**Background**
We supply machine builders who assemble bottling lines. They need a six-axis palletizing robot arm, complete with stand and bottle gripper, to bolt into their lines. It takes 19-litre water bottles upright from a conveyor, four at a time, and lays them in racks. Today two people do this lifting. Control cabinet, conveyor and fence are supplied by others.

**Goals**
- Payload 165 kg at the tool flange, gripper included.
- Reach at least 2,400 mm from the upright axis to the wrist centre.
- Lay bottles in layers 0.5 to 1.9 m above the floor, with the necks 2.0 m from the upright axis.
- Turn through at least 320° about the upright axis, at 95°/s or more.
- Return to a taught point within 0.5 mm.
- Hold arm and bottles when power or air fails.
- Let the line builder reset the bottle spacing on site.

**Constraints**
- Volume: 2,000 a year.
- Build cost: at most EUR 32,000 without the cabinet.
- Mass: at most 1,700 kg with stand and gripper.
- Floor area: within 1,100 mm square, anchored to concrete.
- Bottle: crown 55 mm across; below it a straight neck, 49 mm across and 50 mm high; body 270 mm; 20 kg full; centre of mass 250 mm below the neck's middle. Bottles arrive 300 mm apart.
- Tool flange to ISO 9409-1-125-6-M10, so that builders can fit other tools.
- Supplies: 400 V three-phase through the cabinet, and air at 6 bar. All connections in one place on the part that stands still.
- Surroundings: bottling hall, 5 to 40 °C, splash water, two shifts.

## Design

### What the bottles ask of the arm
Four bottles weigh 80 kg and I allow 50 kg for the gripper, so 130 of the 165 kg is used. The bottles leave the conveyor upright and end up level, so the wrist must tip them.

With the upper arm 76° forward, the wrist centre reaches 312 + 1,075·sin 76° + 1,300 = 2,655 mm. The 1,300 is the diagonal of a forearm 1,280 long that stands 225 above its joint. The lowest rack layer is the hardest: it asks 71° of lean and 87° of wrist bend, against limits of 76° and 125°.

The stand is 625 high and puts the shoulder at 1,295, near the middle of the rack. Its four feet span 928 mm.

### Holding up the load without a giant shoulder drive
At full reach the payload alone, hanging below the wrist, loads J2 with 165 × 9.81 × 2.34 = 3,790 N m. With the links I estimate 10,100 N m. A 30 N m motor through 210:1 at 80% gives 5,040 N m lasting and 10,080 peak, so it couldn't hold that.

- **A counterweight** giving 5,900 N m at 0.5 m behind the joint weighs 1,200 kg, which breaks the mass limit.
- **A drive twice the size** costs more and adds mass to the turret.
- **A spring balancer** wins. Two nested springs, 75 N/mm together, pull an ear 250 mm behind J2. At 76° they give about 23.8 kN on a lever of 249 mm, or 5,900 N m. That leaves J2 about 4,200 N m. Around 40° of lean the springs give only 2,600 N m. With the payload level ahead of the wrist, 300 mm from the flange, it then asks 165 × 9.81 × 2.51 = 4,060 N m, and the links at least 6,310 × sin 40° / sin 76° = 4,180. J2 would carry 5,640 N m, over its rated 5,040. The springs must be made at least 40 mm longer, so that they start tighter; rod and trunnions then bear more.

The balancer's line passes through the J2 axis when the arm is upright, so it helps in both directions of lean.

### Where the other motors sit
A parallel linkage could drive the elbow from the turret, but it needs long extra links and their bearings. I put the J3 drive on the elbow. Reducer and motor weigh 62 kg there and cost J2 about 630 N m.

Three wrist motors at the wrist would load J2 with 45 × 9.81 × 2.34 = 1,030 N m. They go behind the elbow's gearbox, at about half that lever, and drive three concentric shafts through the forearm.

The inner shaft is 15 mm thick and turns at up to 2,970 rpm. Held only at its ends it would whirl near 1,500 rpm. Two needle bearings 694 mm apart raise that to about 3,800.

### Torque and speed, axis by axis
Cost decides for two motor sizes only: three of 30 N m and three of 12 N m. Cycloidal reducers keep lost motion small and bring their own main bearings, so the joints need no separate output bearings; only the yoke's far cheek at J5 has a ball bearing besides.

| Axis | Needed | Available |
|---|---|---|
| J1 | 3,310 kg m² (estimate) brought to 95°/s | 7,720 N m peak: 0.7 s |
| J2 | 4,200 N m at full reach, 5,640 at 40° of lean (estimates) | 5,040 rated, too little with these springs |
| J3 | 2,940 N m from a payload 300 mm ahead of the flange, plus forearm and wrist, still to be worked out | 4,500 rated |
| J4, J5 | about 650 N m with bottles and gripper | 920 rated |
| J6 | 126 N m with two bottles on one side only | 460 rated |

J1 runs at 95 × 161 / 6 = 2,550 rpm and J2 at 3,850, both under the motors' 4,000.

The J2 joint holds by friction. Eighteen M12 and six M16 screws carry about 24 kN m at a friction of 0.15, against the peak of 10.

### Turning almost all the way round, and still stopping
A fixed stop loses the width of nose, block and two buffers: 228 mm at a radius of 298, or 44°. That leaves 316°, too little. So the turret's nose pushes a tooth 100 mm along a channel in the base before it meets a buffer, and J1 gets its full ±180°.

The stop also sets J1's speed. A steel crush buffer takes 140 kN over 44 mm, which is 6.16 kJ, and is then renewed. At 110°/s an overrun would carry 6.1 kJ, and the motor, still driving with 7,720 N m, would add 1.1. So the controller holds J1 to 95°/s: 4.55 + 1.14 = 5.69 kJ, which leaves 8% in hand. The cabinet's supplier has to set that limit. J3 has smaller ones, 100 kN over 24 mm.

### Iron castings for the links
At 2,000 a year, patterns pay for themselves, and ductile iron gives stiff hollow links cheaply. Welded boxes would need many seams and stress relief; aluminium would need thicker sections for the same stiffness.

Base, turret, upper arm, elbow, forearm, wrist body, yoke, balancer can and rod eye are sand cast, with 1.5° of draft and 2 to 3 mm of stock on the main machined seats. The upper arm is a box with 10 mm walls and a groove for the cables.

The stand is welded from 101.6 mm square tube, 5 mm thick, under a 25.4 mm top plate. Most covers are laser-cut sheet. Gears are case-hardened 16MnCr5, the spur gears hobbed and the mitre gears milled; a gear finisher hones the spur flanks and laps the mitre pairs. The three shafts are 42CrMo4.

### Four bottles on one beam
The beam is a slotted aluminium extrusion, 90 × 180 × 1,310 mm. Grippers and saddles clamp in its slots, so the spacing can be reset without drilling.

Bought pneumatic grippers close on the neck with 620 N. The 55 mm crown rests on top of the fingers, so the bottle's weight doesn't hang on friction. Once tipped, each body lies in a rubber saddle, and the fingers hold its neck down, because its centre of mass lies about 90 mm beyond the saddle. Pilot check valves keep the jaws shut if the air fails.

### Cables through the middle
All supplies enter at a panel behind the base. The two power and signal sockets stand 68 mm apart, which leaves 10 mm between their locking levers. A hollow J1 reducer lets the harness rise through a pipe with an 80 mm liner. For that the J1 motor stands 150 mm off the axis and drives by gears.

The harness loops past the shoulder, climbs the groove in the arm and arches to the elbow. The gripper's hose and lead run along the forearm as a retractile coil, which pays out as the wrist turns.

### Building and servicing it
1. Weld the stand; fit buffers and tooth to the base; bolt it on.
2. Add the J1 reducer with its pipe, then the turret with the J1 motor, then the J2 reducer, upper arm and J2 motor.
3. Close the balancer in a press, hang it on two trunnions and pin its rod with the arm upright.
4. Mount the elbow, then the forearm with its shafts already inside, then the other four motors.
5. Build the wrist on the bench, shim its mitre gears and slide it onto the splines.
6. Lay the harness, grease, line up the zero marks and fit the gripper.

Each reducer has a grease outlet; J5 and J6 share one inlet, and the others have their own. The batteries are changed with the encoders' supply switched on, so that no count is lost.

### Check against the brief
- **Payload 165 kg:** missed at J2 as drawn, by estimate, around 40° of lean; to be tested with longer springs. With its centre on the J6 axis, 300 mm from the flange, it loads J4 and J5 with 834 N m of their rated 920, and the yoke's own weight has yet to be added.
- **Reach:** met, 2,655 mm against 2,400.
- **Rack layers:** met at both heights; the top one asks 8° of lean and 36° of wrist bend.
- **Turn and speed:** met, 360° and 95°/s; top speed is for short moves.
- **Repeat within 0.5 mm:** to be tested.
- **Power or air failure:** every motor has a spring-applied brake and every gripper a check valve; holding to be tested.
- **Bottle spacing:** met, 300 mm and adjustable.
- **Bottle:** neck and body fit; a crown more than 24 mm high would touch the beam, so its height is to be checked.
- **Mass:** to be weighed; 1,460 kg is budgeted.
- **Floor area:** met, 928 mm square against 1,100. The feet have sixteen 22 mm anchor holes; the anchors' load, also when J1 hits its stop, must be worked out before release.
- **Tool flange and supplies:** met, six M10 on a 125 mm circle; power, signals and air enter at the base panel.
- **Splash water, 5 to 40 °C, two shifts:** to be tested. The base and tool panels need gaskets, and the room behind the tool panel, which is open at the back, needs a cover; none of these is drawn yet. The reducers' life has to be calculated.
- **Volume:** capacity for 2,000 a year is to be checked, also at the gear finisher.
- **Cost:** not costed; that must be done against the EUR 32,000 before release. Two motor sizes, iron castings, bought grippers and a stock extrusion serve it.

Weak spots I don't accept, since a stop that breaks lets a loaded arm run on:
- J2's rubber bumpers soften only a slow touch, and in a full-speed overrun the arm's cast lug meets the turret. J2 needs crush buffers too, sized for the loaded arm at full speed with its weight and the motor both pushing on, and the turret's lugs must be moved to make room for them, as the lowest rack layer leaves only 5° of lean to spare. The model below has none of these changes yet, and the stops of J2 and J3 hold up its release, as do the balancer's springs.
- J3's crush buffers have nothing in hand, even before the motor's push is counted. They need a longer stroke, worked out with the motor still driving; that may cost J3 some swing, and the model doesn't have it yet.
- J1's crush buffer is used up if the inertia proves 10% over its estimate, so that is worked out again from the weighed parts before release. If it is over, the buffer needs a longer stroke.
- The J3 stop blocks pass the upper arm by only 1.8 mm, and the arm's face there is left as cast. It must be machined.

Weak spots I accept: crush buffers work once. The gears depend on an outside finisher.

design.py (build123d, millimetres) builds the pieces and their assembly, and ends with product, the parts list, where each made piece names the folder of its shop programs. Its other words: bodies: what moves as one, the first standing still; joins: how the copies of a body hold; joints: a tree, each at 0 in the pose drawn; stops: copies that meet at the end of a range; loops: pins that close a linkage; couples: gears, screws, belts and cables; followers: pushed along until they touch; springs: their two ends; cables: drawn only; order: each copy with the way it comes from, and how far; show: about six seconds of the product at work; stands: false if it is held, hung or bolted down; mounted: what a wall, door or bench holds; pushed: stays until it is moved on; yearly: how many are made in a year; spec: the ratings, loads, sizes and flows of such a product; drives: what moves each axis; tools: tool points with their payload; tolerances: datums, sizes and fits that matter, by piece. Part 1 of 5:

FILE: design.py
"""Six-axis palletizing robot, 165 kg class, on its stand, with a four-place bottle gripper."""

import functools
import math
from collections import namedtuple
from dataclasses import dataclass

from build123d import *


# ---------------------------------------------------------------- Axes and pose
STAND_HEIGHT = 625
SHOULDER_OUT, SHOULDER_UP = 312, 670
ARM_LENGTH, ELBOW_UP, FOREARM_LENGTH, FLANGE_OUT = 1075, 225, 1280, 215
ARM_LEAN, FOREARM_DIP, WRIST_BEND = 17.5, 30.5, 85
J2_RANGE, J3_RANGE, J5_RANGE = (-60, 76), (-72, 170), (-125, 125)  # from the upright arm; from the forearm square to it; from the straight wrist
DRAFT, STOCK, LEAD_IN = 1.5, 3, 0.5  # castings' draft and machining stock; chamfer on seats
SLOPE = math.tan(math.radians(DRAFT))
PLAY, PRESS, TIGHT = 0.04, 0.025, 0.01  # off a shaft that slides in; on a ground one that is pressed in; on a bearing's seats
PILOT_PLAY, TURNED_PRESS = 0.08, 0.07  # off a reducer's or a link's pilot; on a turned seat that is pressed in
EDGE_BREAK = 0.3  # on cut edges that a hand meets
RING_LEAD_IN = (1.1, 1.9)  # 30 degrees, where an O-ring enters a bore: across, deep

# Each link's pieces are drawn in its frame: -x forward, -y to the robot's left.
BASE = Pos(0, 0, STAND_HEIGHT)
ARM = BASE * Pos(-SHOULDER_OUT, 0, SHOULDER_UP) * Rot(0, -ARM_LEAN, 0)
ELBOW = ARM * Pos(0, 0, ARM_LENGTH) * Rot(0, ARM_LEAN - FOREARM_DIP, 0)
WRIST = ELBOW * Pos(-FOREARM_LENGTH, 0, ELBOW_UP)
YOKE = WRIST * Rot(0, -WRIST_BEND, 0)


def along_x(x, y=0, z=0, way=1):
    return Plane((x, y, z), x_dir=(0, 1, 0), z_dir=(way, 0, 0))


def along_y(y, x=0, z=0, way=-1):
    return Plane((x, y, z), x_dir=(1, 0, 0), z_dir=(0, way, 0))


def along_z(z, x=0, y=0, way=1):
    return Plane((x, y, z), x_dir=(1, 0, 0), z_dir=(0, 0, way))


def turned_by(face, angle):
    return Plane(face.location * Rot(0, 0, angle))


def radial(axis, radius, angle, height):
    """A face that looks outward from a plane's z."""
    return Plane(turned_by(axis, angle).location * along_x(radius, 0, height).location)


def polar(radius, angle, about=(0, 0)):
    return about[0] + radius * math.cos(math.radians(angle)), about[1] + radius * math.sin(math.radians(angle))


def ring(circle, count, first=0):
    return [polar(circle / 2, first + 360 * k / count) for k in range(count)]


def three_groups(circle, count, pitch, first):
    return [polar(circle / 2, first + 120 * g + pitch * (k - (count - 1) / 2)) for g in range(3) for k in range(count)]


def corners(u, v):
    return [(u, v), (-u, v), (-u, -v), (u, -v)]


def four_ways(quarter):
    """A whole outline from its first quarter."""
    return [(su * p[0], sv * p[1], *p[2:]) for su, sv in corners(1, 1) for p in quarter[:: su * sv]]


def both_ways(half):
    """A whole outline from its half above the u axis."""
    return half + [(p[0], -p[1], *p[2:]) for p in half[::-1]]


# ---------------------------------------------------------------- Screws and their holes
# Socket screws are class 12.9. At the reducers they are tightened to 37 (M8), 74 (M10), 129 (M12) and 319 N m (M16), and friction carries the peak torque.
Metric = namedtuple("Metric", "pitch tap_drill clear head sink key")
METRIC = {
    3: Metric(0.5, 2.5, 3.4, 5.5, 6.5, 2.5), 4: Metric(0.7, 3.3, 4.5, 7, 8, 3), 5: Metric(0.8, 4.2, 5.5, 8.5, 10, 4),
    6: Metric(1, 5, 6.6, 10, 11, 5), 8: Metric(1.25, 6.8, 9, 13, 14.5, 6), 10: Metric(1.5, 8.5, 11, 16, 17.5, 8),
    12: Metric(1.75, 10.2, 13.5, 18, 20, 10), 16: Metric(2, 14, 17.5, 24, 26, 14), 20: Metric(2.5, 17.5, 22, 30, 40, 17),
    24: Metric(3, 21, 25, 36, 40, 19), 33: Metric(2, 31, 34, 50, 60, 24),
}
Drilling = namedtuple("Drilling", "at along d depth tap tap_depth flat ream", defaults=(0, 0, False, False))


def plain_holes(face, spots, d, depth, **kind):
    return [Drilling(face.from_local_coords(p), -face.z_dir, d, depth, **kind) for p in spots]


def tapped_holes(face, spots, m, thread):
    return plain_holes(face, spots, METRIC[m].tap_drill, thread + 2 * METRIC[m].pitch, tap=m, tap_depth=thread)


def seen_from(plane, holes):
    return [h._replace(at=plane.to_local_coords(h.at), along=plane.to_local_coords(plane.origin + h.along)) for h in holes]


@dataclass(eq=False)
class Bolts:
    """ISO 4762 screws across a joint face, whose z points to their heads. These bear at grip, sunk from top."""

    face: Plane
    spots: list
    m: int
    length: int
    grip: float
    top: float = 0
    wall: float = 0  # tapped right through a wall of this thickness

    def clear(self):
        sinks = plain_holes(self.face.offset(self.top), self.spots, METRIC[self.m].sink, self.top - self.grip, flat=True) if self.top else []
        return sinks + plain_holes(self.face.offset(self.grip), self.spots, METRIC[self.m].clear, self.grip + 1)

    def tapped(self):
        return tapped_holes(self.face, self.spots, self.m, math.ceil((self.wall or self.length - self.grip) + 2 * METRIC[self.m].pitch))

    def places(self, height=None):
        return [self.face.location * Pos(*p, self.grip if height is None else height) for p in self.spots]


# ---------------------------------------------------------------- Bought drives: insides
Key = namedtuple("Key", "width height length sunk")
BIG_KEY, WRIST_KEY, SMALL_KEY, THIN_KEY = Key(10, 8, 45, 5), Key(8, 7, 40, 4), Key(6, 6, 20, 3.5), Key(5, 3, 20, 1.9)  # DIN 6885
Motor = namedtuple("Motor", "side length flange spigot circle m shaft fit shaft_length seat key end_screw")
BIG_MOTOR = Motor(174, 215, 18, 114.3, 200, 12, 35, -PLAY, 79, 25, BIG_KEY, 8)
SMALL_MOTOR = Motor(130, 150, 12, 110, 145, 8, 24, TIGHT, 55, 8, WRIST_KEY, 8)
CAP_LENGTH, CAP_D = 44, 104
# A reducer's z runs from the carrier's output face to the input side.
Reducer = namedtuple("Reducer", "outside body carrier length nose case_from flange_from flange_to bore mouth ratio kg")
REDUCER = {
    1: Reducer(490, 410, 380, 115, 36, 22, 22, 82, 130, 97, 69, 91),
    2: Reducer(340, 284, 262, 138, 38, 6, 82, 110, 60, 50, 210, 56),
    3: Reducer(305, 262, 250, 115, 38, 5, 35, 65, 60, 50, 201, 37),
    4: Reducer(215, 180, 170, 80, 25, 4, 18, 70, 56, 50, 81, 12),
    5: Reducer(189, 156, 140, 62, 21, 4, 30, 50, 36, 32, 81, 10),
    6: Reducer(188, 150, 138, 53, 17, 4, 4, 39, 40, 20, 81, 8),
}
BEARING = {"6824": (120, 150, 16), "6011": (55, 90, 18), "6010": (50, 80, 16), "6811": (55, 72, 9), "6808": (40, 52, 7), "6805": (25, 37, 7), "6205": (25, 52, 15), "6201": (12, 32, 10)}
NEEDLE_BEARING, J1_SEAL, J4_SEAL, CHEEK_SEAL, ROD_WIPER = (15, 21, 16), (95, 120, 12), (56, 80, 8), (55, 68, 8), (50, 60, 7)  # bore, outside, width
TUBE_SEAL, SHAFT_SEAL, SEAL_PRESS = (28, 47, 7), (15, 21, 3), 0.06  # between the three wrist shafts, against the dry forearm
CIRCLIP = {55: (52, 2), 50: (47, 2), 40: (38.5, 1.5), 25: (24.2, 1.2)}  # groove, thickness; the two inside the gears are rings without lugs
END_WASHER = {8: (44, 5), 6: (25, 3), 5: (19, 2)}  # outside, thickness; hardened, since they bridge the gears' bores
PINION_WASHER = (32, 8.4, 5)  # outside, bore, thickness
# Beside a pilot, a diamond pin clocks: its shank is pressed in, and its head bears on two lands that face along the bolt circle.
DiamondPin = namedtuple("DiamondPin", "d shank head_d head land")
J1_PIN, CARRIER_DOWEL = DiamondPin(10, 24, 15.9, 12, 2), DiamondPin(6, 10, 5.96, 10, 1)
PIN_PRESS = 0.02  # r6 in H7, so that the lands stay as they are set
J1_PIN_SEAT = 16, J1_PIN.head + 0.3  # in the reducer: the head is caught between this floor and the turret's face
SHIM, SHIMS = 0.5, {16: 22, 19: 28, 33: 37}  # one for each mitre pair, picked to set its backlash: thickness; bore, outside
Clamp = namedtuple("Clamp", "bore up m width")
HARNESS_CLAMP, LEAD_CLAMP, HOSE_CLAMP, GUIDE_RING = Clamp(46, 45, 10, 22), Clamp(25, 35, 10, 22), Clamp(15, 28, 8, 16), Clamp(70, 48, 10, 10)

# ---------------------------------------------------------------- Stand
STAND_SIDE, TUBE, TUBE_WALL, TUBE_CORNER, LOW_RAIL = 790, 101.6, 5, 10, 166
TOP_PLATE, TOP_SIDE, FOOT_SIDE, FOOT_PLATE, ANCHOR_AT = 25.4, 800, 240, 12.7, 90
TOP_CORNER, TOP_CHAMFER, HAND_HOLE = 12, 0.5, 300
LEG_AT, LEG_LENGTH, RAIL_LENGTH = (STAND_SIDE - TUBE) / 2, STAND_HEIGHT - TOP_PLATE - FOOT_PLATE, STAND_SIDE - 2 * TUBE
VENT_HOLES = plain_holes(along_x(TUBE / 2), [(0, 60)], 6, 8)

# ---------------------------------------------------------------- Base
BASE_PLAN = both_ways([(350, 172, 10), (262, 176, 8), *four_ways([(300, 135, 16), (258, 140, 6), (258, 180, 12), (180, 258, 12), (148, 262, 6), (142, 288, 14)])[3:12]])
BASE_ROOM = both_ways([(326, 148, 12), (250, 152, 8), *four_ways([(276, 112, 12), (234, 118, 8), (234, 168, 12), (168, 234, 12), (124, 238, 8), (118, 264, 12)])[3:12]])
BASE_FOOT = [(312, 200, 16), (312, 268, 16), (268, 312, 16), (200, 312, 16), (150, 250, 8), (250, 150, 8)]
BASE_PARTING, FOOT_HEIGHT, BASE_HEIGHT, BASE_CEILING, COLLAR_D, COLLAR_TOP, BASE_THROAT = 10, 38, 172, 148, 500, 218, 220
PANEL_X, PANEL_Z, PANEL_SIZE, BASE_WINDOW, SHEET, THICK_SHEET = 344, 88, (316, 146), (280, 110), 2.28, 3.04  # rear panel
J1_FACE, LOCATING_EDGE = along_z(200), -309
BASE_BOLTS = Bolts(along_z(0), corners(280, 235) + corners(235, 280), 20, 60, 36, FOOT_HEIGHT, TOP_PLATE)
J1_CARRIER_BOLTS = Bolts(J1_FACE, ring(300, 12, 15), 16, 120, 96, REDUCER[1].length)
PANEL_FACE = along_x(PANEL_X, 0, PANEL_Z)
PANEL_BOLTS = Bolts(PANEL_FACE, corners(149, 64) + [(28, 64), (28, -64)], 6, 12, THICK_SHEET)
PANEL_AIR, BATTERY_AT, BATTERY_BOX = (38, -32), (97, 0), (76, 76, 70)
Connector = namedtuple("Connector", "length at")
CONNECTOR_ROW, CONNECTOR_PITCH = -66, 68
POWER_SOCKET, SIGNAL_SOCKET = (Connector(length, (CONNECTOR_ROW, way * CONNECTOR_PITCH / 2)) for length, way in ((140, 1), (113, -1)))  # rectangular housings of sizes 24 B and 16 B
LEVER_SPAN, LEVER_THICK, LEVER_PIVOT, LEVER_GRIP = 58, 2, (8, (-26, 12)), (5, 10, 2, (13.5, 29))  # a locking lever at each end, drawn from the housing's end
LEVER_SIDE = [(-33, 6, 3), (-10, 6, 8), (15, 25), (15, 33), (-33, 42, 4)]
CONNECTOR_WIDTH, CONNECTOR_HEIGHT, INSERT_WIDTH, INSERT_DEPTH, INSERT_SHORT, MODULE_PITCH = 43, 29, 34, 20, 29, 14.6
CONNECTOR_BOLTS = {c: Bolts(Plane(PANEL_FACE.location * Pos(*c.at, THICK_SHEET)), corners(c.length / 2 - 5, 16), 4, 10, 5, wall=THICK_SHEET) for c in (POWER_SOCKET, SIGNAL_SOCKET)}
SOCKET_D, UNION_D = 32, 16
EARTH_BOLT, EARTH_WASHER = Bolts(PANEL_FACE, [(13, -42)], 6, 12, THICK_SHEET), (11, 6.4, 0.7)
# Earth screws inside the base, on its foot and on the stand, each on a spot that is left bare
BOND_BOLTS = {name: Bolts(face, [(0, 0)], 6, 12, EARTH_WASHER[2])
              for name, face in (("base earth", along_z(BASE_CEILING, 285, 20, -1)), ("foot earth", along_z(FOOT_HEIGHT, 285, 196)), ("stand earth", along_z(0, 365, 215)))}
BOARD_SIZE, BOARD_THICK, BOARD_AT, STANDOFF = (44, 62), 1.6, (28, 18), 10  # encoder back-up board
BOARD_HOLES, BOARD_PLUG_AT, BOARD_PIN_PITCH = corners(17, 26), 18, 2.5
BOARD_FACE = along_x(PANEL_X + THICK_SHEET - STANDOFF, BOARD_AT[0], PANEL_Z + BOARD_AT[1], -1)
BOARD_BOLTS = Bolts(BOARD_FACE, BOARD_HOLES, 3, 6, BOARD_THICK)
FRONT_PAD, FRONT_PAD_TOP, FRONT_RIB, FRONT_RIB_TOP = (28, 190, 6, (-290, -20)), 150, (20, 12, 3, (-298, 32)), 56
COLLAR_RIB, COLLAR_RIB_TOP = (12, 40, 3, (0, -260)), 197
RATING_PLATE, RATING_PLATE_THICK = (64, 32, 2), 0.76
RATING_FACE = Plane(along_y(-BASE_PLAN[4][1], -40, BASE_PARTING).location * Rot(-DRAFT, 0, 0) * Pos(0, 76))

# ---------------------------------------------------------------- Turret
TURRET_FOOT = J1_FACE.origin.Z + REDUCER[1].flange_to
TURRET_PARTING, DISH, RIM_TOP, GEAR_BOSS_TOP = 380, 338, 395, 400
TABLE = [(0, TURRET_FOOT - STOCK), (273, TURRET_FOOT - STOCK), (275, 308), (298, 364), (309, 366, 4), (310, TURRET_PARTING), (309, RIM_TOP, 5), (280, RIM_TOP, 6),
         (255, DISH, 10), (134, DISH, 8), (130, GEAR_BOSS_TOP, 14), (0, GEAR_BOSS_TOP)]
TABLE_ROOM = [(0, 240), (202, 240), (202, 321, 4), (114, 321, 4), (114, 359, 3), (68, 359), (68, 382), (52, 382), (52, 440), (0, 440)]
SCALLOP, SCALLOP_WIDTH = [(258, 311, 3), (320, 311), (320, 351), (282, 351, 3)], 38
SCALLOP_ANGLES = [middle + 11 * k for middle in (90, 180, 270) for k in range(-2, 3)]
SHOULDER = (-SHOULDER_OUT, SHOULDER_UP)
DRUM_R, DRUM_LEFT, DRUM_RIGHT = 205, -90, 60
NECK = [(-262, 345), (-300, 398), (-345, 432, 60), (-440, 530), (-125, 640), (-92, 440, 60), (-72, 395), (-125, 335), (-250, 335)]
NECK_POCKET = [(-262, 385, 10), (-300, 446, 8), (-215, 470, 30), (-140, 525, 8), (-125, 425, 12), (-160, 385, 10)]
BUTTRESS = [(-243, 335), (-286, 397), (-400, 462), (-440, 520), (-370, 486, 90), (-270, 478, 60), (-160, 470, 20), (-117, 335)]
BUTTRESS_POCKETS = [[(-338, 462, 5), (-292, 412, 5), (-246, 412, 5), (-282, 462, 5)], [(-246, 462, 5), (-216, 412, 5), (-160, 412, 5), (-186, 462, 5)]]
BUTTRESS_LEFT, STOP_RADIUS, BUMPER_ANGLE, BUMPER_Y, BUMPER_D, BUMPER_HEIGHT = -117, 242, 221, -55, 50, 10
REAR_BUMPER_ANGLE = 45.5  # the arm's lug meets a bumper 2 degrees past either end of J2's range
BUMPER_FACES = [Plane(turned_by(along_y(BUMPER_Y, *SHOULDER), angle).location * Pos(STOP_RADIUS, 0, 0) * Rot(tilt, 0, 0)) for angle, tilt in ((BUMPER_ANGLE, 90), (REAR_BUMPER_ANGLE, -90))]
BUMPER_LUG = [polar(195, BUMPER_ANGLE, SHOULDER), (*polar(282, BUMPER_ANGLE, SHOULDER), 6), (*polar(282, BUMPER_ANGLE + 5, SHOULDER), 10), (-320, 415), (-320, 480)]
REAR_LUG = [polar(195, REAR_BUMPER_ANGLE, SHOULDER), (*polar(275, REAR_BUMPER_ANGLE, SHOULDER), 6), (*polar(275, REAR_BUMPER_ANGLE - 6, SHOULDER), 12), polar(195, REAR_BUMPER_ANGLE - 22, SHOULDER)]
TRUNNION_X, BALANCER_Y, CHEEK_GAP, CHEEK_THICK, TRUNNION_SEAT = 420, -168, 151, 46, 185  # trunnions
CHEEK = [(-10, TURRET_PARTING), (-4, 560, 25), (TRUNNION_X - 130, 660, 80), (TRUNNION_X - 50, 742, 50), (TRUNNION_X + 72, 742, 60), (TRUNNION_X + 82, TURRET_PARTING)]
DECK_BOTTOM = 352
J1_MOTOR_FACE, J2_MOTOR_FACE = along_z(410, 0, 150), along_y(-20, *SHOULDER, way=1)
J2_Y = DRUM_LEFT - REDUCER[2].flange_to
J2_CASE_FACE, J2_CARRIER_FACE = along_y(J2_Y, *SHOULDER, way=1), along_y(J2_Y, way=1)
J1_BEARING_Z, J1_SEAL_Z = 360, 388
J1_BEARING_SEAT = BEARING["6824"][1] + PLAY / 2, BEARING["6824"][2] + 2  # the outer ring floats, with room at its end, and the turret is lowered over it
J1_CASE_BOLTS = Bolts(along_z(TURRET_FOOT), [polar(227, a) for a in (20, 32, 44, 56, 124, 136, 148, 222, 234, 246, 258, 282, 294, 306, 318, 330, 342)], 12, 70, 53, DISH - TURRET_FOOT)
J1_PIN_AT = polar(227, 270)
J2_CASE_BOLTS = Bolts(along_y(DRUM_LEFT, *SHOULDER), ring(312, 20, 9), 12, 35, 15, 28)
# Clamps before and after the centre pipe
HARNESS_SEATS = [Plane((150, 0, BASE_CEILING + 14), x_dir=(-1, 0, 0), z_dir=(0, 0, -1)), Plane((*polar(294, 259), RIM_TOP), x_dir=(*polar(1, 215), 0), z_dir=(0, 0, 1))]
NECK_BACK = Vector(NECK[4][0] - NECK[5][0], 0, NECK[4][1] - NECK[5][1]).normalized()
LEAD_SEAT = turned_by(Plane(Vector(NECK[5][0], 5, NECK[5][1]) + NECK_BACK * 70, x_dir=NECK_BACK, z_dir=(NECK_BACK.Z, 0, -NECK_BACK.X)), -45)
CHEEK_RIB, CHEEK_RIB_TOP, CHEEK_RIB_DRAFT = (44, CHEEK_THICK, 15, (126, BALANCER_Y - CHEEK_GAP - CHEEK_THICK / 2)), 614, 0.5
GUARD_Y = BALANCER_Y - CHEEK_GAP - CHEEK_THICK + 6
GUARD_PATH, GUARD_WIDTH, GUARD_Z = [(30, 0), (-80, 0), (-80, -46)], 112, 478
GUARD_BOLTS = Bolts(along_y(GUARD_Y, 0, GUARD_Z), [(12, 18), (12, -36)], 8, 16, THICK_SHEET)

# ---------------------------------------------------------------- Upper arm
# Rows: height, half width, outer face, inner face.
ARM_ROWS = [(0, 171, -283, -124), (130, 156, -296, -124), (250, 134, -318, -96), (370, 120, -334, -86), (490, 118, -335, -102),
            (610, 118, -335, -122), (730, 118, -335, -146), (850, 120, -333, -184), (960, 133, -326, -222), (ARM_LENGTH, 156, -322, -236)]
ARM_PARTING, ARM_WALL, ARM_CORNER = -265, 10, 16
LOW_HUB_R, LOW_HUB_IN, LOW_HUB_OUT, LOW_HUB_FLOOR = 176, -121, -286, -253
TOP_HUB_R, TOP_HUB_IN, TOP_HUB_OUT, TOP_HUB_FLOOR = 161, -244, -331, -316
TOP_RELIEF_CORNER, TOP_RELIEF_WALL = 12, 20  # where the arm is cut back for the elbow, its corner is rounded and its wall thicker
J3_Y = -275
J3_CARRIER_FACE, J3_CASE_FACE = along_y(J3_Y, 0, ARM_LENGTH, way=1), along_y(J3_Y, way=1)
EAR_OUT, EAR_R, EAR_FACE, FORK_GAP, PIN_D = 250, 50, -254, 54, 40
LUG_ANGLE, LUG_BACK, LUG_RIGHT = 140, 110, -28
ARM_PAD_Y, ARM_PAD, GROOVE_WIDTH = -339, (168, 630, 545), 76
GROOVE_FLOOR = -281
GROOVE = [(-345, 130), (GROOVE_FLOOR, 225, 30), (GROOVE_FLOOR, 868, 25), (-345, 925)]
ARM_BOSSES, ARM_BOSS_D, HUB_RING = [(x, z) for x in (-102, 102) for z in (385, 620)], 30, (76, 52, 5)
FLANK_PAD, FLANK_PAD_SIDES = (56, 84, 6, (132, 412)), (-6, 54)
ARM_WINDOWS, ARM_WINDOW_D = (400, 700), 96  # core openings
J2_OUTER_BOLTS = Bolts(along_y(J2_Y), three_groups(226, 6, 13, 60), 12, 60, 40, J2_Y - LOW_HUB_FLOOR)
J2_INNER_BOLTS = Bolts(along_y(J2_Y), three_groups(170, 2, 20, 60), 16, 60, 36, J2_Y - LOW_HUB_FLOOR)
J3_OUTER_BOLTS = Bolts(along_y(J3_Y, 0, ARM_LENGTH), three_groups(226, 6, 13, 35), 12, 45, 27, J3_Y - TOP_HUB_FLOOR)
J3_INNER_BOLTS = Bolts(along_y(J3_Y, 0, ARM_LENGTH), three_groups(170, 2, 20, 35), 16, 45, 23, J3_Y - TOP_HUB_FLOOR)
ARM_COVER_SIZE, CLAMP_WIDTH = (156, 236), 46
ARM_COVER_BOLTS = Bolts(along_y(ARM_PAD_Y, 0, 485), corners(64, 102), 8, 16, SHEET)
CLAMP_PATH = [(-78, 0), (-44, 0), (-44, 20), (44, 20), (44, 0), (78, 0)]
CLAMP_HEIGHTS = (262, 832)
CLAMP_BOLTS = [Bolts(along_y(ARM_PAD_Y, 0, z), [(-64, 0), (64, 0)], 8, 16, SHEET) for z in CLAMP_HEIGHTS]
# Under each clamp two rubber halves squeeze the harness
SLEEVE_D, SLEEVE_Y, RUBBER_WIDTH, RUBBER_THICK, RUBBER_SQUEEZE = 52, (GROOVE_FLOOR + ARM_PAD_Y - CLAMP_PATH[2][1]) / 2, 72, 20, 0.4
ARM_EARTH_BOLT = Bolts(along_y(GROOVE_FLOOR, 29, 560), [(0, 0)], 6, 12, EARTH_WASHER[2], wall=ARM_WALL)
SPARE_PADS, SPARE_PAD, SPARE_PAD_Y = [(-68, 328), (-58, 775)], (28, 52, 5), -343
SPARE_BOLTS = Bolts(along_y(SPARE_PAD_Y), [(x, z + dz) for x, z in SPARE_PADS for dz in (-13, 13)], 8, 16, 0)
HUB_SPARE_HOLE = tapped_holes(along_y(TOP_HUB_FLOOR, 0, ARM_LENGTH), [polar(84, 65)], 8, 12)
PIN_HEAD_D, PIN_HEAD = 92, 10
PIN_BOLTS = Bolts(along_z(0), ring(72, 4, 45), 6, 16, 3.5, PIN_HEAD)
ROD_PIN_FACE = along_y(EAR_FACE, EAR_OUT)
TRUNNION_FACES = [along_y(BALANCER_Y + way * TRUNNION_SEAT, TRUNNION_X, SHOULDER_UP, way) for way in (-1, 1)]

# ---------------------------------------------------------------- Balancer: z from the trunnions to the rod's pin
ROD_PIN_AT = polar(EAR_OUT, ARM_LEAN, (-SHOULDER_OUT - TRUNNION_X, 0))
ROD_REACH = math.hypot(*ROD_PIN_AT)
BALANCER = BASE * Pos(TRUNNION_X, BALANCER_Y, SHOULDER_UP) * Rot(0, math.degrees(math.atan2(*ROD_PIN_AT)), 0)
CAN_R, CAN_WALL, CAN_BACK, CAN_MOUTH, CAN_FLANGE, CAN_BOSS, CAN_VENT = 135, 8, -275, 355, 26, 151, 110
CAN_PLATE, PLATE, CAN_PLATE_BORE = four_ways([(145, 96, 20), (96, 145, 20)]), 19.05, 72
CAN_BOLTS = Bolts(along_z(CAN_MOUTH), corners(124, 86) + corners(86, 124), 12, 35, PLATE, wall=CAN_FLANGE + 6)
ROD_D, EYE_NECK, EYE_R, EYE_THICK, BUSH_D, TRUNNION_BUSH = 50, 70, 42, 50, 48, 20
ROD_LENGTH, SEAT_THICK = 620, 19
Spring = namedtuple("Spring", "wire outer coils free")
OUTER_SPRING, INNER_SPRING = Spring(25.4, 244, 8, 640), Spring(19.05, 180, 12, 660)
SEAT_Z = ROD_REACH - EYE_NECK - ROD_LENGTH
SPRING_LENGTH = CAN_MOUTH - SEAT_Z

# ---------------------------------------------------------------- Elbow housing and forearm
ELBOW_FRONT, ELBOW_BACK, ELBOW_PARTING, ELBOW_BOSS_R, ELBOW_SIDE, J3_MOTOR_Y = -255, -140, -117, 166, 148, -115
ELBOW_LEFT = J3_Y + REDUCER[3].flange_to
ELBOW_FACE = [(ELBOW_PARTING, -96), (112, -88, 16), (112, 135, 30), (ELBOW_SIDE, 190, 30), (ELBOW_SIDE, 366, 24), (ELBOW_PARTING, 374),
              (-ELBOW_SIDE, 372, 22), (-ELBOW_SIDE, 180, 12), (ELBOW_PARTING - 2, 140, 12), (ELBOW_PARTING - 2, -95)]
GEAR_ROOM = [(-98, 100, 12), (96, 100, 12), (96, 140, 20), (126, 195, 20), (126, 354, 54), (-130, 358, 30), (-130, 190, 20), (-98, 146, 20)]
GEAR_ROOM_X, LEAD_ROOM, TOOL_WINDOW = (-233, -158), (190, 152), (160, 122)
ELBOW_WEB = [(-236, -98, 10), (-40, -160, 10), (20, 160, 10), (-236, 178, 10)]
ELBOW_WEB_TOP = [(-178, -84, 10), (-40, -150, 10), (20, 150, 10), (-178, 120, 10)]
ELBOW_WEB_Y, CORNER_WALL, ELBOW_CORNER = -160, 14, Plane((ELBOW_FRONT, 102, ELBOW_UP + 102), z_dir=(-0.9, 1, 1))
J3_MOTOR_FACE = along_y(J3_MOTOR_Y, way=1)
WEB_LEDGE = (70, 16, 5, (-142, 108))
HARNESS_SEATS.append(along_x(ELBOW_BACK + STOCK, -138, 215))
Spur = namedtuple("Spur", "module teeth start end")
J1_PINION, J1_GEAR = Spur(3, 30, 28, 56), Spur(3, 70, 0, 25)
J4_PINION, J5_PINION, J6_PINION = Spur(2, 44, 65, 82), Spur(2, 44, 43, 60), Spur(2, 30, 35, 52)
J4_GEAR, J5_GEAR, J6_GEAR = Spur(2, 55, 0, 16), Spur(2, 55, 0, 16), Spur(2, 30, 0, 16)
WRIST_SPUR = Spur(2, 25, 0, 14)
# Once hard, spur gears are power honed to grade 6 and mitres lapped in pairs; the shop has no such machines, so a gear finisher does it
BACKLASH, MITRE_BACKLASH = 0.05, 0.14  # off each gear's teeth: a spur gear's in modules, a mitre's in mm


def centres(a, b):
    return a.module * (a.teeth + b.teeth) / 2


WRIST_MOTOR_AT = {4: polar(centres(J4_PINION, J4_GEAR), 133.5, (0, ELBOW_UP)), 5: polar(centres(J5_PINION, J5_GEAR), 46.5, (0, ELBOW_UP)),
                  6: (0, ELBOW_UP - centres(J6_PINION, J6_GEAR))}
J6_PAD, J6_PAD_X, J6_PINION_WAY = (138, 135, 12, (0, 163.5)), -120, 70  # sets the lower motor back from the centre gears' rear bearing
REAR_BEARING_FACE, REAR_BEARING_SEAT = along_x(GEAR_ROOM_X[1], 0, ELBOW_UP, -1), (BEARING["6805"][1] + PLAY / 2, BEARING["6805"][2] + 2)  # the outer ring floats
WRIST_MOTOR_FACE = {j: along_x(J6_PAD_X if j == 6 else ELBOW_BACK, *at) for j, at in WRIST_MOTOR_AT.items()}
MOTOR_FACE = {1: J1_MOTOR_FACE, 2: J2_MOTOR_FACE, 3: J3_MOTOR_FACE, **WRIST_MOTOR_FACE}
MOTOR = {j: BIG_MOTOR if j < 4 else SMALL_MOTOR for j in MOTOR_FACE}
MOTOR_BOLTS = {j: Bolts(MOTOR_FACE[j], ring(m.circle, 4, 45), m.m, 30 if j < 4 else 20, m.flange) for j, m in MOTOR.items()}
CENTRE_GEAR_X = {4: -214, 5: -192, 6: -164}  # rear faces
TOOL_PANEL_SIZE, TOOL_SOCKETS, TOOL_AIR, TOOL_BUS = (204, 140), [(-34, 22), (-40, -24), (54, 24)], [(60, -22), (24, -22)], (22, 47)
TOOL_PANEL_FACE = Plane((ELBOW_FRONT, 0, 0), x_dir=(0, -1, 0), z_dir=(-1, 0, 0))
TOOL_PANEL_BOLTS = Bolts(TOOL_PANEL_FACE, corners(91, 56), 6, 12, THICK_SHEET, wall=GEAR_ROOM_X[0] - ELBOW_FRONT)
ELBOW_COVER_SIZE = (104, 140)
ELBOW_COVER_BOLTS = Bolts(along_y(-ELBOW_SIDE, -196, 268), [(30, 40), (30, -52)], 6, 12, SHEET)
BRACKET_PATH, BRACKET_WIDTH, BRACKET_SEAT = [(44, 0), (0, 0), (0, 110)], 96, 172
BRACKET_BOLTS = Bolts(Plane((50, -152, BRACKET_SEAT), x_dir=(0, -1, 0), z_dir=(0, 0, 1)), [(28, -28), (28, 28)], 8, 16, THICK_SHEET)
BRACKET_BOSS_Y = -198
ELBOW_SPARE_HOLE = tapped_holes(along_y(BRACKET_BOSS_Y), [(62, 163)], 6, 8)
WRIST_FLANGE_X = 202
J4_X = WRIST_FLANGE_X - FOREARM_LENGTH
J4_CASE_FACE, J4_CARRIER_FACE = along_x(J4_X, 0, ELBOW_UP), along_x(WRIST_FLANGE_X)
FOREARM_TIP, FOREARM_SPIGOT, FOREARM_END, FOREARM_SEAT = J4_X + REDUCER[4].flange_to, 170, -240, -258
FOREARM_AXIS = along_x(0, 0, ELBOW_UP)
KEEPER_FACES = [turned_by(FOREARM_AXIS.offset(FOREARM_END), angle) for angle in (45, 225)]  # hold the shafts' bearing in its seat
KEEPER_PLAN, KEEPER_BORE, KEEPER_BOLTS = (38, 70, 6, (55, 0)), 82, Bolts(along_z(0), [(62, -24), (62, 24)], 6, 12, THICK_SHEET)
FOREARM_SKIN = [(107, -986, 4), (88, -984, 10), (76, -950, 25), (83, -925, 20), (83, -885, 8), (75, -872, 10), (75, -352, 8), (80, -345, 6), (80, -322, 20),
                (98, -289, 16), (135, -284, 4)]
J4_WALL_X, J4_WALL, J4_THROAT = -985, 13, 72  # closes the J4 reducer's grease room
J4_SEAL_FACE = along_x(J4_WALL_X, 0, ELBOW_UP, -1)
FOREARM_ROOM = [(68, J4_WALL_X, 5), (J4_THROAT / 2, J4_WALL_X), (J4_THROAT / 2, J4_WALL_X + J4_WALL), (66, J4_WALL_X + J4_WALL, 8), (66, -315, 20), (38, -276, 8)]
HOSE_SEAT, GUIDE_SEAT, HOSE_BOSS_D = along_y(86, -390, ELBOW_UP, 1), along_y(86, -840, ELBOW_UP, 1), 28
FOREARM_PADS, FOREARM_PAD_TOP = (-405, -560, -770), 90
FOREARM_BOLTS = Bolts(along_x(ELBOW_FRONT, 0, ELBOW_UP, -1), ring(240, 12, 15), 12, 35, 17, 35, 22)
J4_CASE_BOLTS = Bolts(along_x(FOREARM_TIP, 0, ELBOW_UP, -1), ring(197, 12, 15), 8, 55, 43, 52)

# ---------------------------------------------------------------- Wrist: gearing
NECK_R, WRIST_FLANGE_R, WRIST_FLANGE_BACK, WRIST_ROOM_R = 47, 90, 180, 36.5
DISC_R, DISC_IN, J5_Y, HUB_LEFT = 88, 45, 62, -55
WRIST_WEB, WRIST_WEB_WIDTH = [(36, 34), (36, 56), (72, 56), (140, 34)], 52  # ties the disc to the neck
J5_FACE = along_y(J5_Y, way=1)
NECK_BEARINGS = (80, 150)
HUB_PILOT, PILOT_DEPTH = 80, 4  # centres each wrist reducer's carrier
YOKE_ROOM = 3  # each side of the wrist body, where it slides in between the yoke's cast faces
RING_R, RING_IN, RING_OUT = 105, J5_Y + YOKE_ROOM, J5_Y + REDUCER[5].flange_to
CHEEK_IN, GEAR_FLOOR, CHEEK_OUT, SIDE_COVER = HUB_LEFT - YOKE_ROOM, -76, -100, 7.94
IDLER_X = -centres(WRIST_SPUR, WRIST_SPUR)
LAY_X = 2 * IDLER_X
SIDE_PLAN = [(IDLER_X + u, v, 48) for u, v in corners(108, 64)]
GEAR_POCKET, BRIDGE_R, MITRE_ROOM = 78, 32, 50
TOOL_FLANGE_THICK = 16
J6_X = TOOL_FLANGE_THICK - FLANGE_OUT
J6_FACE, YOKE_END, YOKE_END_R = along_x(J6_X), J6_X + REDUCER[6].flange_to, 98
CARTRIDGE_D, CARTRIDGE_NOSE, CARTRIDGE_SEAT = 55, 29, 38
Mitre = namedtuple("Mitre", "module teeth face")
LARGE_MITRE, SMALL_MITRE = Mitre(4, 16, 11), Mitre(3, 14, 8)
WRIST_BOLTS = Bolts(along_x(WRIST_FLANGE_X, way=-1), ring(155, 12), 10, 25, 11, 24)
J5_CARRIER_BOLTS = Bolts(along_y(J5_Y), [polar(61, way * angle) for way in (1, -1) for angle in (59, 74, 89, 104, 142.5, 157.5, 172.5)], 8, 20, 8, 18)
J5_CASE_BOLTS = Bolts(J5_FACE.offset(REDUCER[5].flange_from), ring(172, 12, 15), 8, 25, 11, 20)
J5_CAP_BOLTS = Bolts(along_y(RING_OUT, way=1), ring(174, 6), 6, 16, 7)
J6_CASE_BOLTS = Bolts(along_x(YOKE_END, way=-1), ring(170, 12, 15), 8, 35, 24, 35)
SIDE_COVER_BOLTS = Bolts(along_y(CHEEK_OUT, IDLER_X), corners(88, 41) + [(0, 53), (0, -53)], 6, 16, SIDE_COVER)
SIDE_COVER_PLUGS = [(56, 30), (56, -30), (-82, 0)]
IDLER_FACE, IDLER_SEAT, LAY_FACE = along_y(GEAR_FLOOR, IDLER_X), (16, 13), along_y(GEAR_FLOOR, LAY_X)
LAY_BOLTS = Bolts(LAY_FACE, ring(67, 4, 45), 4, 10, 3)
J6_FLOOR = along_x(YOKE_END + 15, way=-1)
DRIVER_HOLES = plain_holes(along_y(CHEEK_OUT), [polar(61, angle) for angle in (-118, 118)], 10, CHEEK_IN - CHEEK_OUT + 1)  # the yoke is swung to bring one over each of the J5 carrier's screws

# ---------------------------------------------------------------- Tool: z out of the flange, x forward, y along the beam
TOOL = YOKE * Plane((-FLANGE_OUT, 0, 0), x_dir=(0, 0, 1), z_dir=(-1, 0, 0)).location
FLANGE_D, FLANGE_CIRCLE, FLANGE_PILOT, FLANGE_DOWEL = 160, 125, 80, polar(62.5, 0)  # ISO 9409-1-125-6-M10
CARRIER_DOWEL_AT = polar(51, 180)  # clocks the flange on the J6 reducer
SPACER_THICK, ADAPTER_THICK, ADAPTER_SIZE = 12, 15.88, (180, 276)
BEAM_TOP = SPACER_THICK + ADAPTER_THICK
BEAM_WIDTH, BEAM_HEIGHT, BEAM_LENGTH, BEAM_GRID, END_PLATE = 180, 90, 1310, 45, 6.35
BEAM_UNDER = BEAM_TOP + BEAM_HEIGHT
SLOTS, SIDE_SLOTS = [BEAM_GRID * k for k in (-1.5, -0.5, 0.5, 1.5)], [-BEAM_GRID / 2, BEAM_GRID / 2]
SLOT, SLOT_LIP = [(5, 0), (5, 5), (10, 5), (10, 10), (6, 14.5)], 5  # half of a 10 mm T-slot: across, deep
STATIONS = [300 * k for k in (-1.5, -0.5, 0.5, 1.5)]
FLANGE_BOLTS = Bolts(along_z(-TOOL_FLANGE_THICK), ring(102, 12, 15), 8, 20, 7, TOOL_FLANGE_THICK)
TOOL_BOLTS = Bolts(along_z(0), ring(FLANGE_CIRCLE, 6, 30), 10, 30, 17, BEAM_TOP, TOOL_FLANGE_THICK)
ADAPTER_WASHER = (16, 8.4, 1.6)
ADAPTER_BOLTS = Bolts(along_z(BEAM_TOP, way=-1), [(x, y) for y in (-120, 120) for x in SLOTS], 8, 30, ADAPTER_THICK + ADAPTER_WASHER[2])
BEAM_END = along_y(-BEAM_LENGTH / 2, 0, BEAM_TOP + BEAM_HEIGHT / 2)
END_BOLTS = Bolts(along_z(0), corners(SLOTS[-1], SIDE_SLOTS[-1]), 8, 30, END_PLATE)
GRIPPER_SIZE, GRIPPER_BACK, JAW_STROKE, JAW_SIDE, FINGER_Z, FINGER_THICK = (78, 108, 68), -43, 20, 55, 46, 44
# The fingers close on a 19 litre bottle's neck over their whole height, and its 55 mm crown hangs on top of them
BOTTLE_AT, BOTTLE_NECK, BOTTLE_D, OVERTRAVEL = 112, 49, 270, 1.5  # each finger meets the neck this far before the end of its stroke
FINGER_PLAN = [(15, JAW_SIDE), (82, JAW_SIDE, 7), (82, 14), (152, 14, 3), (152, 40, 3), (104, 67, 3), (15, 67)]
GRIPPER_BOLTS = Bolts(along_z(0), corners(SIDE_SLOTS[-1], 42), 8, 20, 7, GRIPPER_SIZE[2])
FINGER_BOLTS = Bolts(along_y(JAW_SIDE, way=1), [(44, 0), (66, 0)], 6, 20, 12)
CRADLE_PATH, CRADLE_THICK, CRADLE_WIDTH, CRADLE_BEND = [(-88, 0), (-48.5, 0), (-48.5, 210)], 6.35, 170, 9
# The pad is a hollow saddle that wraps 75 degrees of the bottle under its shoulder
SADDLE_BACK, SADDLE_DEPTH, SADDLE_HEIGHT = CRADLE_PATH[-1][0] + CRADLE_THICK / 2, 50, 60
SADDLE_CORES = [(11, 8), (13, 25), (18, 45), (26, 68)]  # diameter, from the middle
CRADLE_BOLTS = Bolts(along_z(0), [(SLOTS[0], -65), (SLOTS[0], 65)], 8, 20, CRADLE_THICK)
VALVE_SIZE = (200, 60, 40)
VALVE_BOLTS = Bolts(along_x(-BEAM_WIDTH / 2, 0, BEAM_TOP + BEAM_HEIGHT / 2, -1), [(-90, SIDE_SLOTS[0]), (90, SIDE_SLOTS[1])], 8, 20, 7, VALVE_SIZE[2])
BEAM_SEAT = Plane(VALVE_BOLTS.face.location * Pos(130, SIDE_SLOTS[1]))  # of the clamp for the valves' hose and lead

# ---------------------------------------------------------------- Stops of J1 and J3
# A crush buffer takes an overrun at full speed with the rated load, 5.7 kJ at J1 with the motor still driving and 2.4 kJ at J3 without it, and is then renewed. The drive's peak torque doesn't crush it.
Buffer = namedtuple("Buffer", "d wall length stroke kn m stud")
J1_BUFFER, J3_BUFFER = Buffer(40, 4.5, 74, 44, 140, 12, 14), Buffer(30, 4, 42, 24, 100, 6, 8)
# J1 turns more than once round: the turret's nose pushes a tooth along a channel behind the collar, until it meets a buffer 2 degrees past either end of the range.
NOSE_WIDTH, STOP_THICK, J1_STOP_DOWEL = 40, 19.05, (12, 40)
DOWEL_PRESS, DOWEL_PLAY = 0.03, 0.02  # reamed under size where a pin is pressed in, and over size where a piece slips onto it
J1_STOP_PLAN = both_ways([(-248, 50, 20), (-218, 125, 4), (-248, 134, 4), (-278, 45, 20), (-280, NOSE_WIDTH / 2, 4), (-310, NOSE_WIDTH / 2, 4)])
J1_STOP_BOLTS = Bolts(along_z(TURRET_FOOT, way=-1), [polar(263, 180 + 12 * k) for k in (-1.5, -0.5, 0.5, 1.5)], 10, 25, 8.5, STOP_THICK)
J1_STOP_DOWELS, J1_DOWEL_POSITION = [polar(261, 180 + 24 * k) for k in (-1, 0, 1)], 0.03
SWING_X, SWING_FLOOR, SWING_THICK, SWING_TRAVEL = 298, 174, 25.4, 100
SWING_SIDE = [(40, 0, 3), (40, 36, 4), (NOSE_WIDTH / 2, 42, 4), (NOSE_WIDTH / 2, 111, 3)]
SWING_PIN, SWING_PIN_UP, J1_BUFFER_Z = (16, 40), 17, 240
SWING_PINS = [(way * 26, SWING_PIN_UP) for way in (-1, 1)]  # their ends run in a greased T-slot and keep the tooth from tipping
SWING_BLOCK, SWING_TOP, TROUGH_DEPTH = (90, 336, 10), along_z(258, SWING_X), 42
SWING_WEB, SWING_WEB_TOP = (50, 200, 4, (238, 0)), 206  # ties the block to the collar
TROUGH_LENGTH = SWING_TRAVEL + NOSE_WIDTH + 2 * J1_BUFFER.length
TROUGH, CHANNEL, T_SLOT, T_SLOT_HEIGHT = (54, TROUGH_LENGTH, 6.5), (SWING_THICK + 1, TROUGH_LENGTH, 10), (SWING_PIN[1] + 2, 276, 13), SWING_PIN[0] + 2
J1_BUFFER_FACES = [along_y(way * TROUGH_LENGTH / 2, SWING_X, J1_BUFFER_Z, -way) for way in (1, -1)]
# Two blocks on ears of the elbow's boss carry a buffer each; a rib on the arm meets it 2 degrees past either end of J3's range.
J3_STOP_ANGLES, J3_STOP_HALF, J3_STOP_THICK, J3_STOP_DOWEL, J3_DOWEL_AT, J3_BUFFER_R = (126, 174), 14, 31.75, (16, 50), (174, 0), 177
J3_STOP_PLAN, J3_STOP_EAR = both_ways([(*polar(radius, J3_STOP_HALF), 3) for radius in (196, 159)]), both_ways([(*polar(200, J3_STOP_HALF + 1), 6), polar(158, J3_STOP_HALF + 2)])
J3_STOP_FACES, J3_STOP_BOLTS = [turned_by(along_y(ELBOW_LEFT), angle) for angle in J3_STOP_ANGLES], Bolts(along_z(0), [(171, -21), (171, 21)], 12, 45, 19.5, J3_STOP_THICK)
J3_BUFFER_FACES = [Plane((*polar(J3_BUFFER_R, way * J3_STOP_HALF), J3_STOP_THICK / 2), z_dir=(*polar(1, way * (J3_STOP_HALF + 90)), 0)) for way in (-1, 1)]
J3_HALF_CRUSH = 6  # degrees past the range, where the rib lies square on the half crushed buffer
STOP_RIB = [(*polar(J3_BUFFER.length - J3_BUFFER.stroke / 2, angle + way * 90, polar(radius, angle, (0, ARM_LENGTH))), 3)
            for way, block, end in zip((-1, 1), J3_STOP_ANGLES, J3_RANGE[::-1]) for angle in [block - end + way * (J3_STOP_HALF + J3_HALF_CRUSH)] for radius in (157, 213)[::way]]

# ---------------------------------------------------------------- Threads for eyebolts DIN 580
# Three M20 in the turret carry it level, or the whole robot on a spreader, with the arm 50 degrees back and the forearm level. The bare base and stand hang by their joint's threads.
LIFT_BOSS_D, LIFT_BOSS_OUT, LIFT_SEAT = 46, 276, 390
TURRET_LIFTS = [along_z(CHEEK_RIB_TOP, *CHEEK_RIB[3]), *(along_z(LIFT_SEAT, *polar(LIFT_BOSS_OUT, angle)) for angle in (45, 130))]
ARM_LIFT = radial(along_y(ARM_PARTING, 0, ARM_LENGTH), TOP_HUB_R, 90, 25)
ELBOW_ROOF = Vector(0, *ELBOW_FACE[4][:2]) - Vector(0, *ELBOW_FACE[5])
ELBOW_LIFT = Plane(Vector(sum(GEAR_ROOM_X) / 2, *ELBOW_FACE[5]) - ELBOW_ROOF * (ELBOW_PARTING / ELBOW_ROOF.Y), z_dir=(0, -ELBOW_ROOF.Z, ELBOW_ROOF.Y))
LIFT_RIB = (40, 60, 8, (0, 354))

# ---------------------------------------------------------------- O-rings by their mean diameter, squeezed a fifth
RING_GROOVE, GROOVE_DEPTH, GROOVE_OVER = 4, 2.4, 2.6  # width, depth, outside over the mean diameter
MOTOR_RING = {BIG_MOTOR: 127.5, SMALL_MOTOR: 117.5}
FACE_RINGS = {"J1 inner ring": 263, "J1 outer ring": 343, "Arm hub ring": 137.5, "Wrist flange ring": 117.5, "Wrist hub ring": 92.5, "Forearm ring": 188}
CARRIER_RINGS = {1: [("J1 inner ring", 1), ("J1 outer ring", 1)], 2: [("Arm hub ring", 1)], 3: [("Arm hub ring", 2)], 4: [("Wrist flange ring", 1)], 5: [("Wrist hub ring", 1)], 6: []}
COVER_RING = GEAR_POCKET + 9, -LAY_X  # width, length of the straights

# ---------------------------------------------------------------- Grease ports
TURRET_NIPPLES, TURRET_PLUGS = [along_z(GEAR_BOSS_TOP, -30, -92)], [along_z(DISH, 0, -170)]  # the plug lets the air out at the first filling
SHOULDER_NIPPLE, SHOULDER_PLUG = (along_y(-20, -SHOULDER_OUT, SHOULDER_UP + dz, 1) for dz in (-102, 102))
ARM_OUTLETS = [along_y(LOW_HUB_FLOOR), along_y(TOP_HUB_FLOOR, 0, ARM_LENGTH)]
ELBOW_NIPPLES, ELBOW_PLUGS = [along_y(J3_MOTOR_Y, 0, -104, 1), along_y(ELBOW_SIDE, -196, 240, 1)], [along_y(J3_MOTOR_Y, 104, 0, 1), along_y(ELBOW_SIDE, -196, 310, 1)]
FOREARM_NIPPLE = radial(FOREARM_AXIS, FOREARM_SKIN[0][0], 300, FOREARM_TIP + 12)
# From the side cover's nipple, grease passes through both cartridges to the mitres, and on through the J5 and J6 reducers to an outlet each.
CARTRIDGE_WAYS, J5_WAYS, J6_WAY = ring(46, 4), ring(58, 3), (BEARING["6205"][1] / 2, 0)
# In J1, J4 and J6 it enters the carrier from behind, goes round the pin ring between the main bearings, and leaves by the output face
Way = namedtuple("Way", "inlet outlet angle d")  # two radii, the outlet's angle, bore
CARRIER_WAYS, WAY_RING = {1: Way(105, 160, 60, 8), 4: Way(49, 49, 15, 8), 6: Way(30, 59, -120, 6)}, (8, 2)
CAP_OUTLET, BASE_OUTLET = along_z(25), radial(J1_FACE, COLLAR_D / 2, CARRIER_WAYS[1].angle, -11)
WRIST_OUTLET, FLANGE_OUTLET = radial(J4_CARRIER_FACE, WRIST_FLANGE_R - 1, CARRIER_WAYS[4].angle, -10), radial(Plane.XY, FLANGE_D / 2 - 1, -CARRIER_WAYS[6].angle, -TOOL_FLANGE_THICK / 2)
BUSH_NIPPLE, EYE_NIPPLE = along_x(35.5, 0, 29), radial(Plane.XY, 40, 100, 0)

# ---------------------------------------------------------------- Zero marks: at each joint two stand in line at zero, which tells the motor's turn
J2_MARK_ANGLE, J3_MARK_ANGLE = 204, 148
MARK_PLATE = both_ways([(199, 30, 3), (181, 30, 3), (181, 3)])
MARK_PLATE.insert(3, (187, 0))
MARK_BOLTS = Bolts(turned_by(along_y(DRUM_LEFT + 1, *SHOULDER), J2_MARK_ANGLE), [(189, -22), (189, 22)], 4, 10, SHEET)
MARK_FACES = {
    "base": [along_z(COLLAR_RIB_TOP, 0, -272)], "turret": [along_y(-274, 0, TURRET_FOOT + 6)],
    "arm": [radial(along_y(LOW_HUB_IN), LOW_HUB_R - 3, J2_MARK_ANGLE, 6), radial(along_y(TOP_HUB_IN, 0, ARM_LENGTH), TOP_HUB_R, J3_MARK_ANGLE, 6)],
    "elbow": [radial(along_y(ELBOW_LEFT), ELBOW_BOSS_R + 1, J3_MARK_ANGLE, -10)], "forearm": [radial(FOREARM_AXIS, FOREARM_SKIN[0][0], 0, FOREARM_TIP + 6)],
    "wrist": [along_y(WRIST_FLANGE_R, WRIST_FLANGE_X - 5, way=1), along_z(-DISC_R, 0, J5_Y - 7, -1)],
    "yoke": [along_z(-RING_R, 0, RING_IN + 14, -1), along_y(YOKE_END_R, YOKE_END + 6, way=1)], "tool": [along_y(FLANGE_D / 2, 0, -TOOL_FLANGE_THICK / 2, 1)],
}
MARKS = {link: [h for face in faces for h in plain_holes(face, [(0, 0)], 4, 2)] for link, faces in MARK_FACES.items()}

SPLINE_MODULE, SPLINE_TEETH, SPLINE_PLAY = 0.6, {4: 66, 5: 44, 6: 23}, 0.06
SPLINE_LENGTH, SPLINE_NOSE, HOB_RUN_OUT, RELIEF_R = 42, 3, 8, 4
SplineSize = namedtuple("SplineSize", "tip relief minor major")  # diameters: two of the shaft, two of the hub
SPLINE_TIP = {4: 1.1, 5: 1.2, 6: 1.1}  # over the pitch diameter
SPLINE = {j: SplineSize(*(round(SPLINE_MODULE * teeth + over, 1) for over in (SPLINE_TIP[j], -1.6, -0.8, 1.4))) for j, teeth in SPLINE_TEETH.items()}

# ---------------------------------------------------------------- Turned pieces: (diameter, up to z) outside and inside, from start
Round = namedtuple("Round", "outside inside start clip relief nose mouth", defaults=((), 0, None, None, None, None))  # nose, mouth: long lead-ins for seals
PIPE_LINER = Round([(93, 0), (85, 100)], [(80, 100)], -2.5)
CENTRE_PIPE = Round([(101, 0), (REDUCER[1].mouth + TURNED_PRESS, REDUCER[1].nose - 2), (96.2, 180), (J1_SEAL[0], 210)], [(PIPE_LINER.outside[1][0], 210)], -6, nose=(2.5, 8))
J1_PINION_BLANK = Round([(56, 28), (96, 56)], [(35, 55), (END_WASHER[8][0] + 1, 56)])
J1_KEYWAY = BIG_KEY._replace(width=BIG_KEY.width + 0.1)  # slides over the motor's key; the end screw clamps the pinion against the shaft's shoulder
J1_GEAR_BLANK = Round([(216, 25), (128, 30), (120 + TIGHT, 46)], [(110, 4), (100, 46)])
J1_GEAR_BOLTS = Bolts(along_z(0), ring(168, 6), 8, 25, 16, 25)
J1_GEAR_Z = 330
# The wrist pinions are warmed and shrunk onto their motors' shafts, and an M8 screw draws each against the shoulder.
PINION_BORE = SMALL_MOTOR.shaft - TIGHT, SMALL_MOTOR.shaft_length - SMALL_MOTOR.seat + 1
PINION_BLANK = {j: Round([(44, gear.start), (gear.module * (gear.teeth + 2), gear.end)], [PINION_BORE, (PINION_WASHER[0] + 1, gear.end)]) for j, gear in ((4, J4_PINION), (5, J5_PINION), (6, J6_PINION))}
GEAR_BLANK = {4: Round([(114, 16), (64, 26), (55 + TIGHT, 64)], [(52 - TIGHT, 7), (48, 32), (41, 64)], clip=44),
              5: Round([(114, 16), (43, 22), (40 + TIGHT, 50)], [(37 - TIGHT, 7), (33, 18), (28, 50)], clip=29),
              6: Round([(25 + TIGHT, -6), (28, 0), (64, 16), (28, 28), (25 + TIGHT, 42)], [(19, -2), (15, 28), (17.5, 42)], -13, clip=35)}
DriveShaft = namedtuple("DriveShaft", "d wall seat rear front")
SHAFT_SEAT = 30
# The shafts are pressed into their gears and float in their splines; J6 enters the wrist 11 before J5.
DRIVE_SHAFT = {4: DriveShaft(41.275, 4, 41, -248, -1000), 5: DriveShaft(28.575, 4, 28, -212, -1130), 6: DriveShaft(15.875, 0, 15, -162, -1260)}
SHAFT_LENGTH = {j: shaft.rear - shaft.front for j, shaft in DRIVE_SHAFT.items()}
# Two needle bearings in the J5 tube carry the J6 shaft, and put its first whirling speed over 3800 rpm; it runs to 2970.
NEEDLE_DEPTH, NEEDLE_WAY = 120, 98
SEAL_LAND = TUBE_SEAL[0], SHAFT_LENGTH[5] - 96, SHAFT_LENGTH[5] - SPLINE_LENGTH
NEEDLE_SEATS = {4: [], 6: [(NEEDLE_BEARING[0], 140, SHAFT_LENGTH[6] - SPLINE_LENGTH - HOB_RUN_OUT)],
                5: [(d, *sorted(abs(end - z) for z in span)) for end in (0, SHAFT_LENGTH[5])
                    for d, *span in ((NEEDLE_BEARING[1] + 0.2, 0, NEEDLE_WAY), (NEEDLE_BEARING[1] - 3 * TIGHT, NEEDLE_WAY, NEEDLE_DEPTH))]}
J5_MITRE_SHAFT = Round([(56, NECK_BEARINGS[0]), (50 + TIGHT, 175)], [(37 - TIGHT, 76 + SHIM), (30, 96), (SPLINE[5].minor, 175)], clip=166)
J5_MITRE_WHEEL = Round([(56, 38), (40, 54)], [(19, 54)])
MITRE_PILOT, PILOT_LENGTH = 16, 18
J6_MITRE = Round([(34, 25), (28, CARTRIDGE_NOSE), (25 + TIGHT, -GEAR_FLOOR)], [(SPLINE[6].minor, -GEAR_FLOOR - PILOT_LENGTH - 2), (MITRE_PILOT, -GEAR_FLOOR)])
NECK_SPACER = Round([(57, 54)], [(50.2, 54)])
NECK_SLEEVE = Round([(HUB_PILOT - PLAY, 40)], [(72, 40)])
MITRE_SPACER = Round([(37 - 2 * PLAY, 33)], [(33, 33)])
CARTRIDGE = Round([(43, CARTRIDGE_SEAT), (CARTRIDGE_D + TIGHT, 76)], [(37 - TIGHT, 36), (33, 69), (37 - TIGHT, 76)], CARTRIDGE_NOSE)
LAY_CARTRIDGE = Round([CARTRIDGE.outside[0], (CARTRIDGE_D - PLAY / 2, 76), (76, 76 + LAY_BOLTS.grip)], [*CARTRIDGE.inside[:2], (37 - TIGHT, 76 + LAY_BOLTS.grip)], CARTRIDGE_NOSE)
SPUR_SPLINE = Spur(SPLINE_MODULE, SPLINE_TEETH[6], 18 + PILOT_LENGTH + HOB_RUN_OUT, 75)
WRIST_SPUR_BLANK = Round([(54, 14), (28, 18), (MITRE_PILOT - PLAY / 2, 18 + PILOT_LENGTH), (SPLINE[6].tip, SPUR_SPLINE.end)], relief=(SPLINE[6].relief, 18 + PILOT_LENGTH, SPUR_SPLINE.start))
IDLER_BLANK = Round([(54, 14)], [(32 - TIGHT, 12), (28, 14)])
IDLER_STUD = Round([(IDLER_SEAT[0] + PRESS + TIGHT, 0), (21, 3), (17, 6), (12 + TIGHT, 16)], start=1 - IDLER_SEAT[1])
J5_CAP = Round([(189, 7), (162, CAP_OUTLET.origin.Z)], [(REDUCER[5].body, 17)], mouth=RING_LEAD_IN)
TOOL_FLANGE = Round([(FLANGE_D, 0)], [(FLANGE_PILOT, 0)], -TOOL_FLANGE_THICK)
TOOL_SPACER = Round([(FLANGE_PILOT - PLAY, 0), (176, SPACER_THICK)], [(50, SPACER_THICK)], -6)
ROD_PIN = Round([(PIN_D - PLAY, 0), (PIN_HEAD_D, PIN_HEAD)], start=EAR_FACE - LOW_HUB_IN)
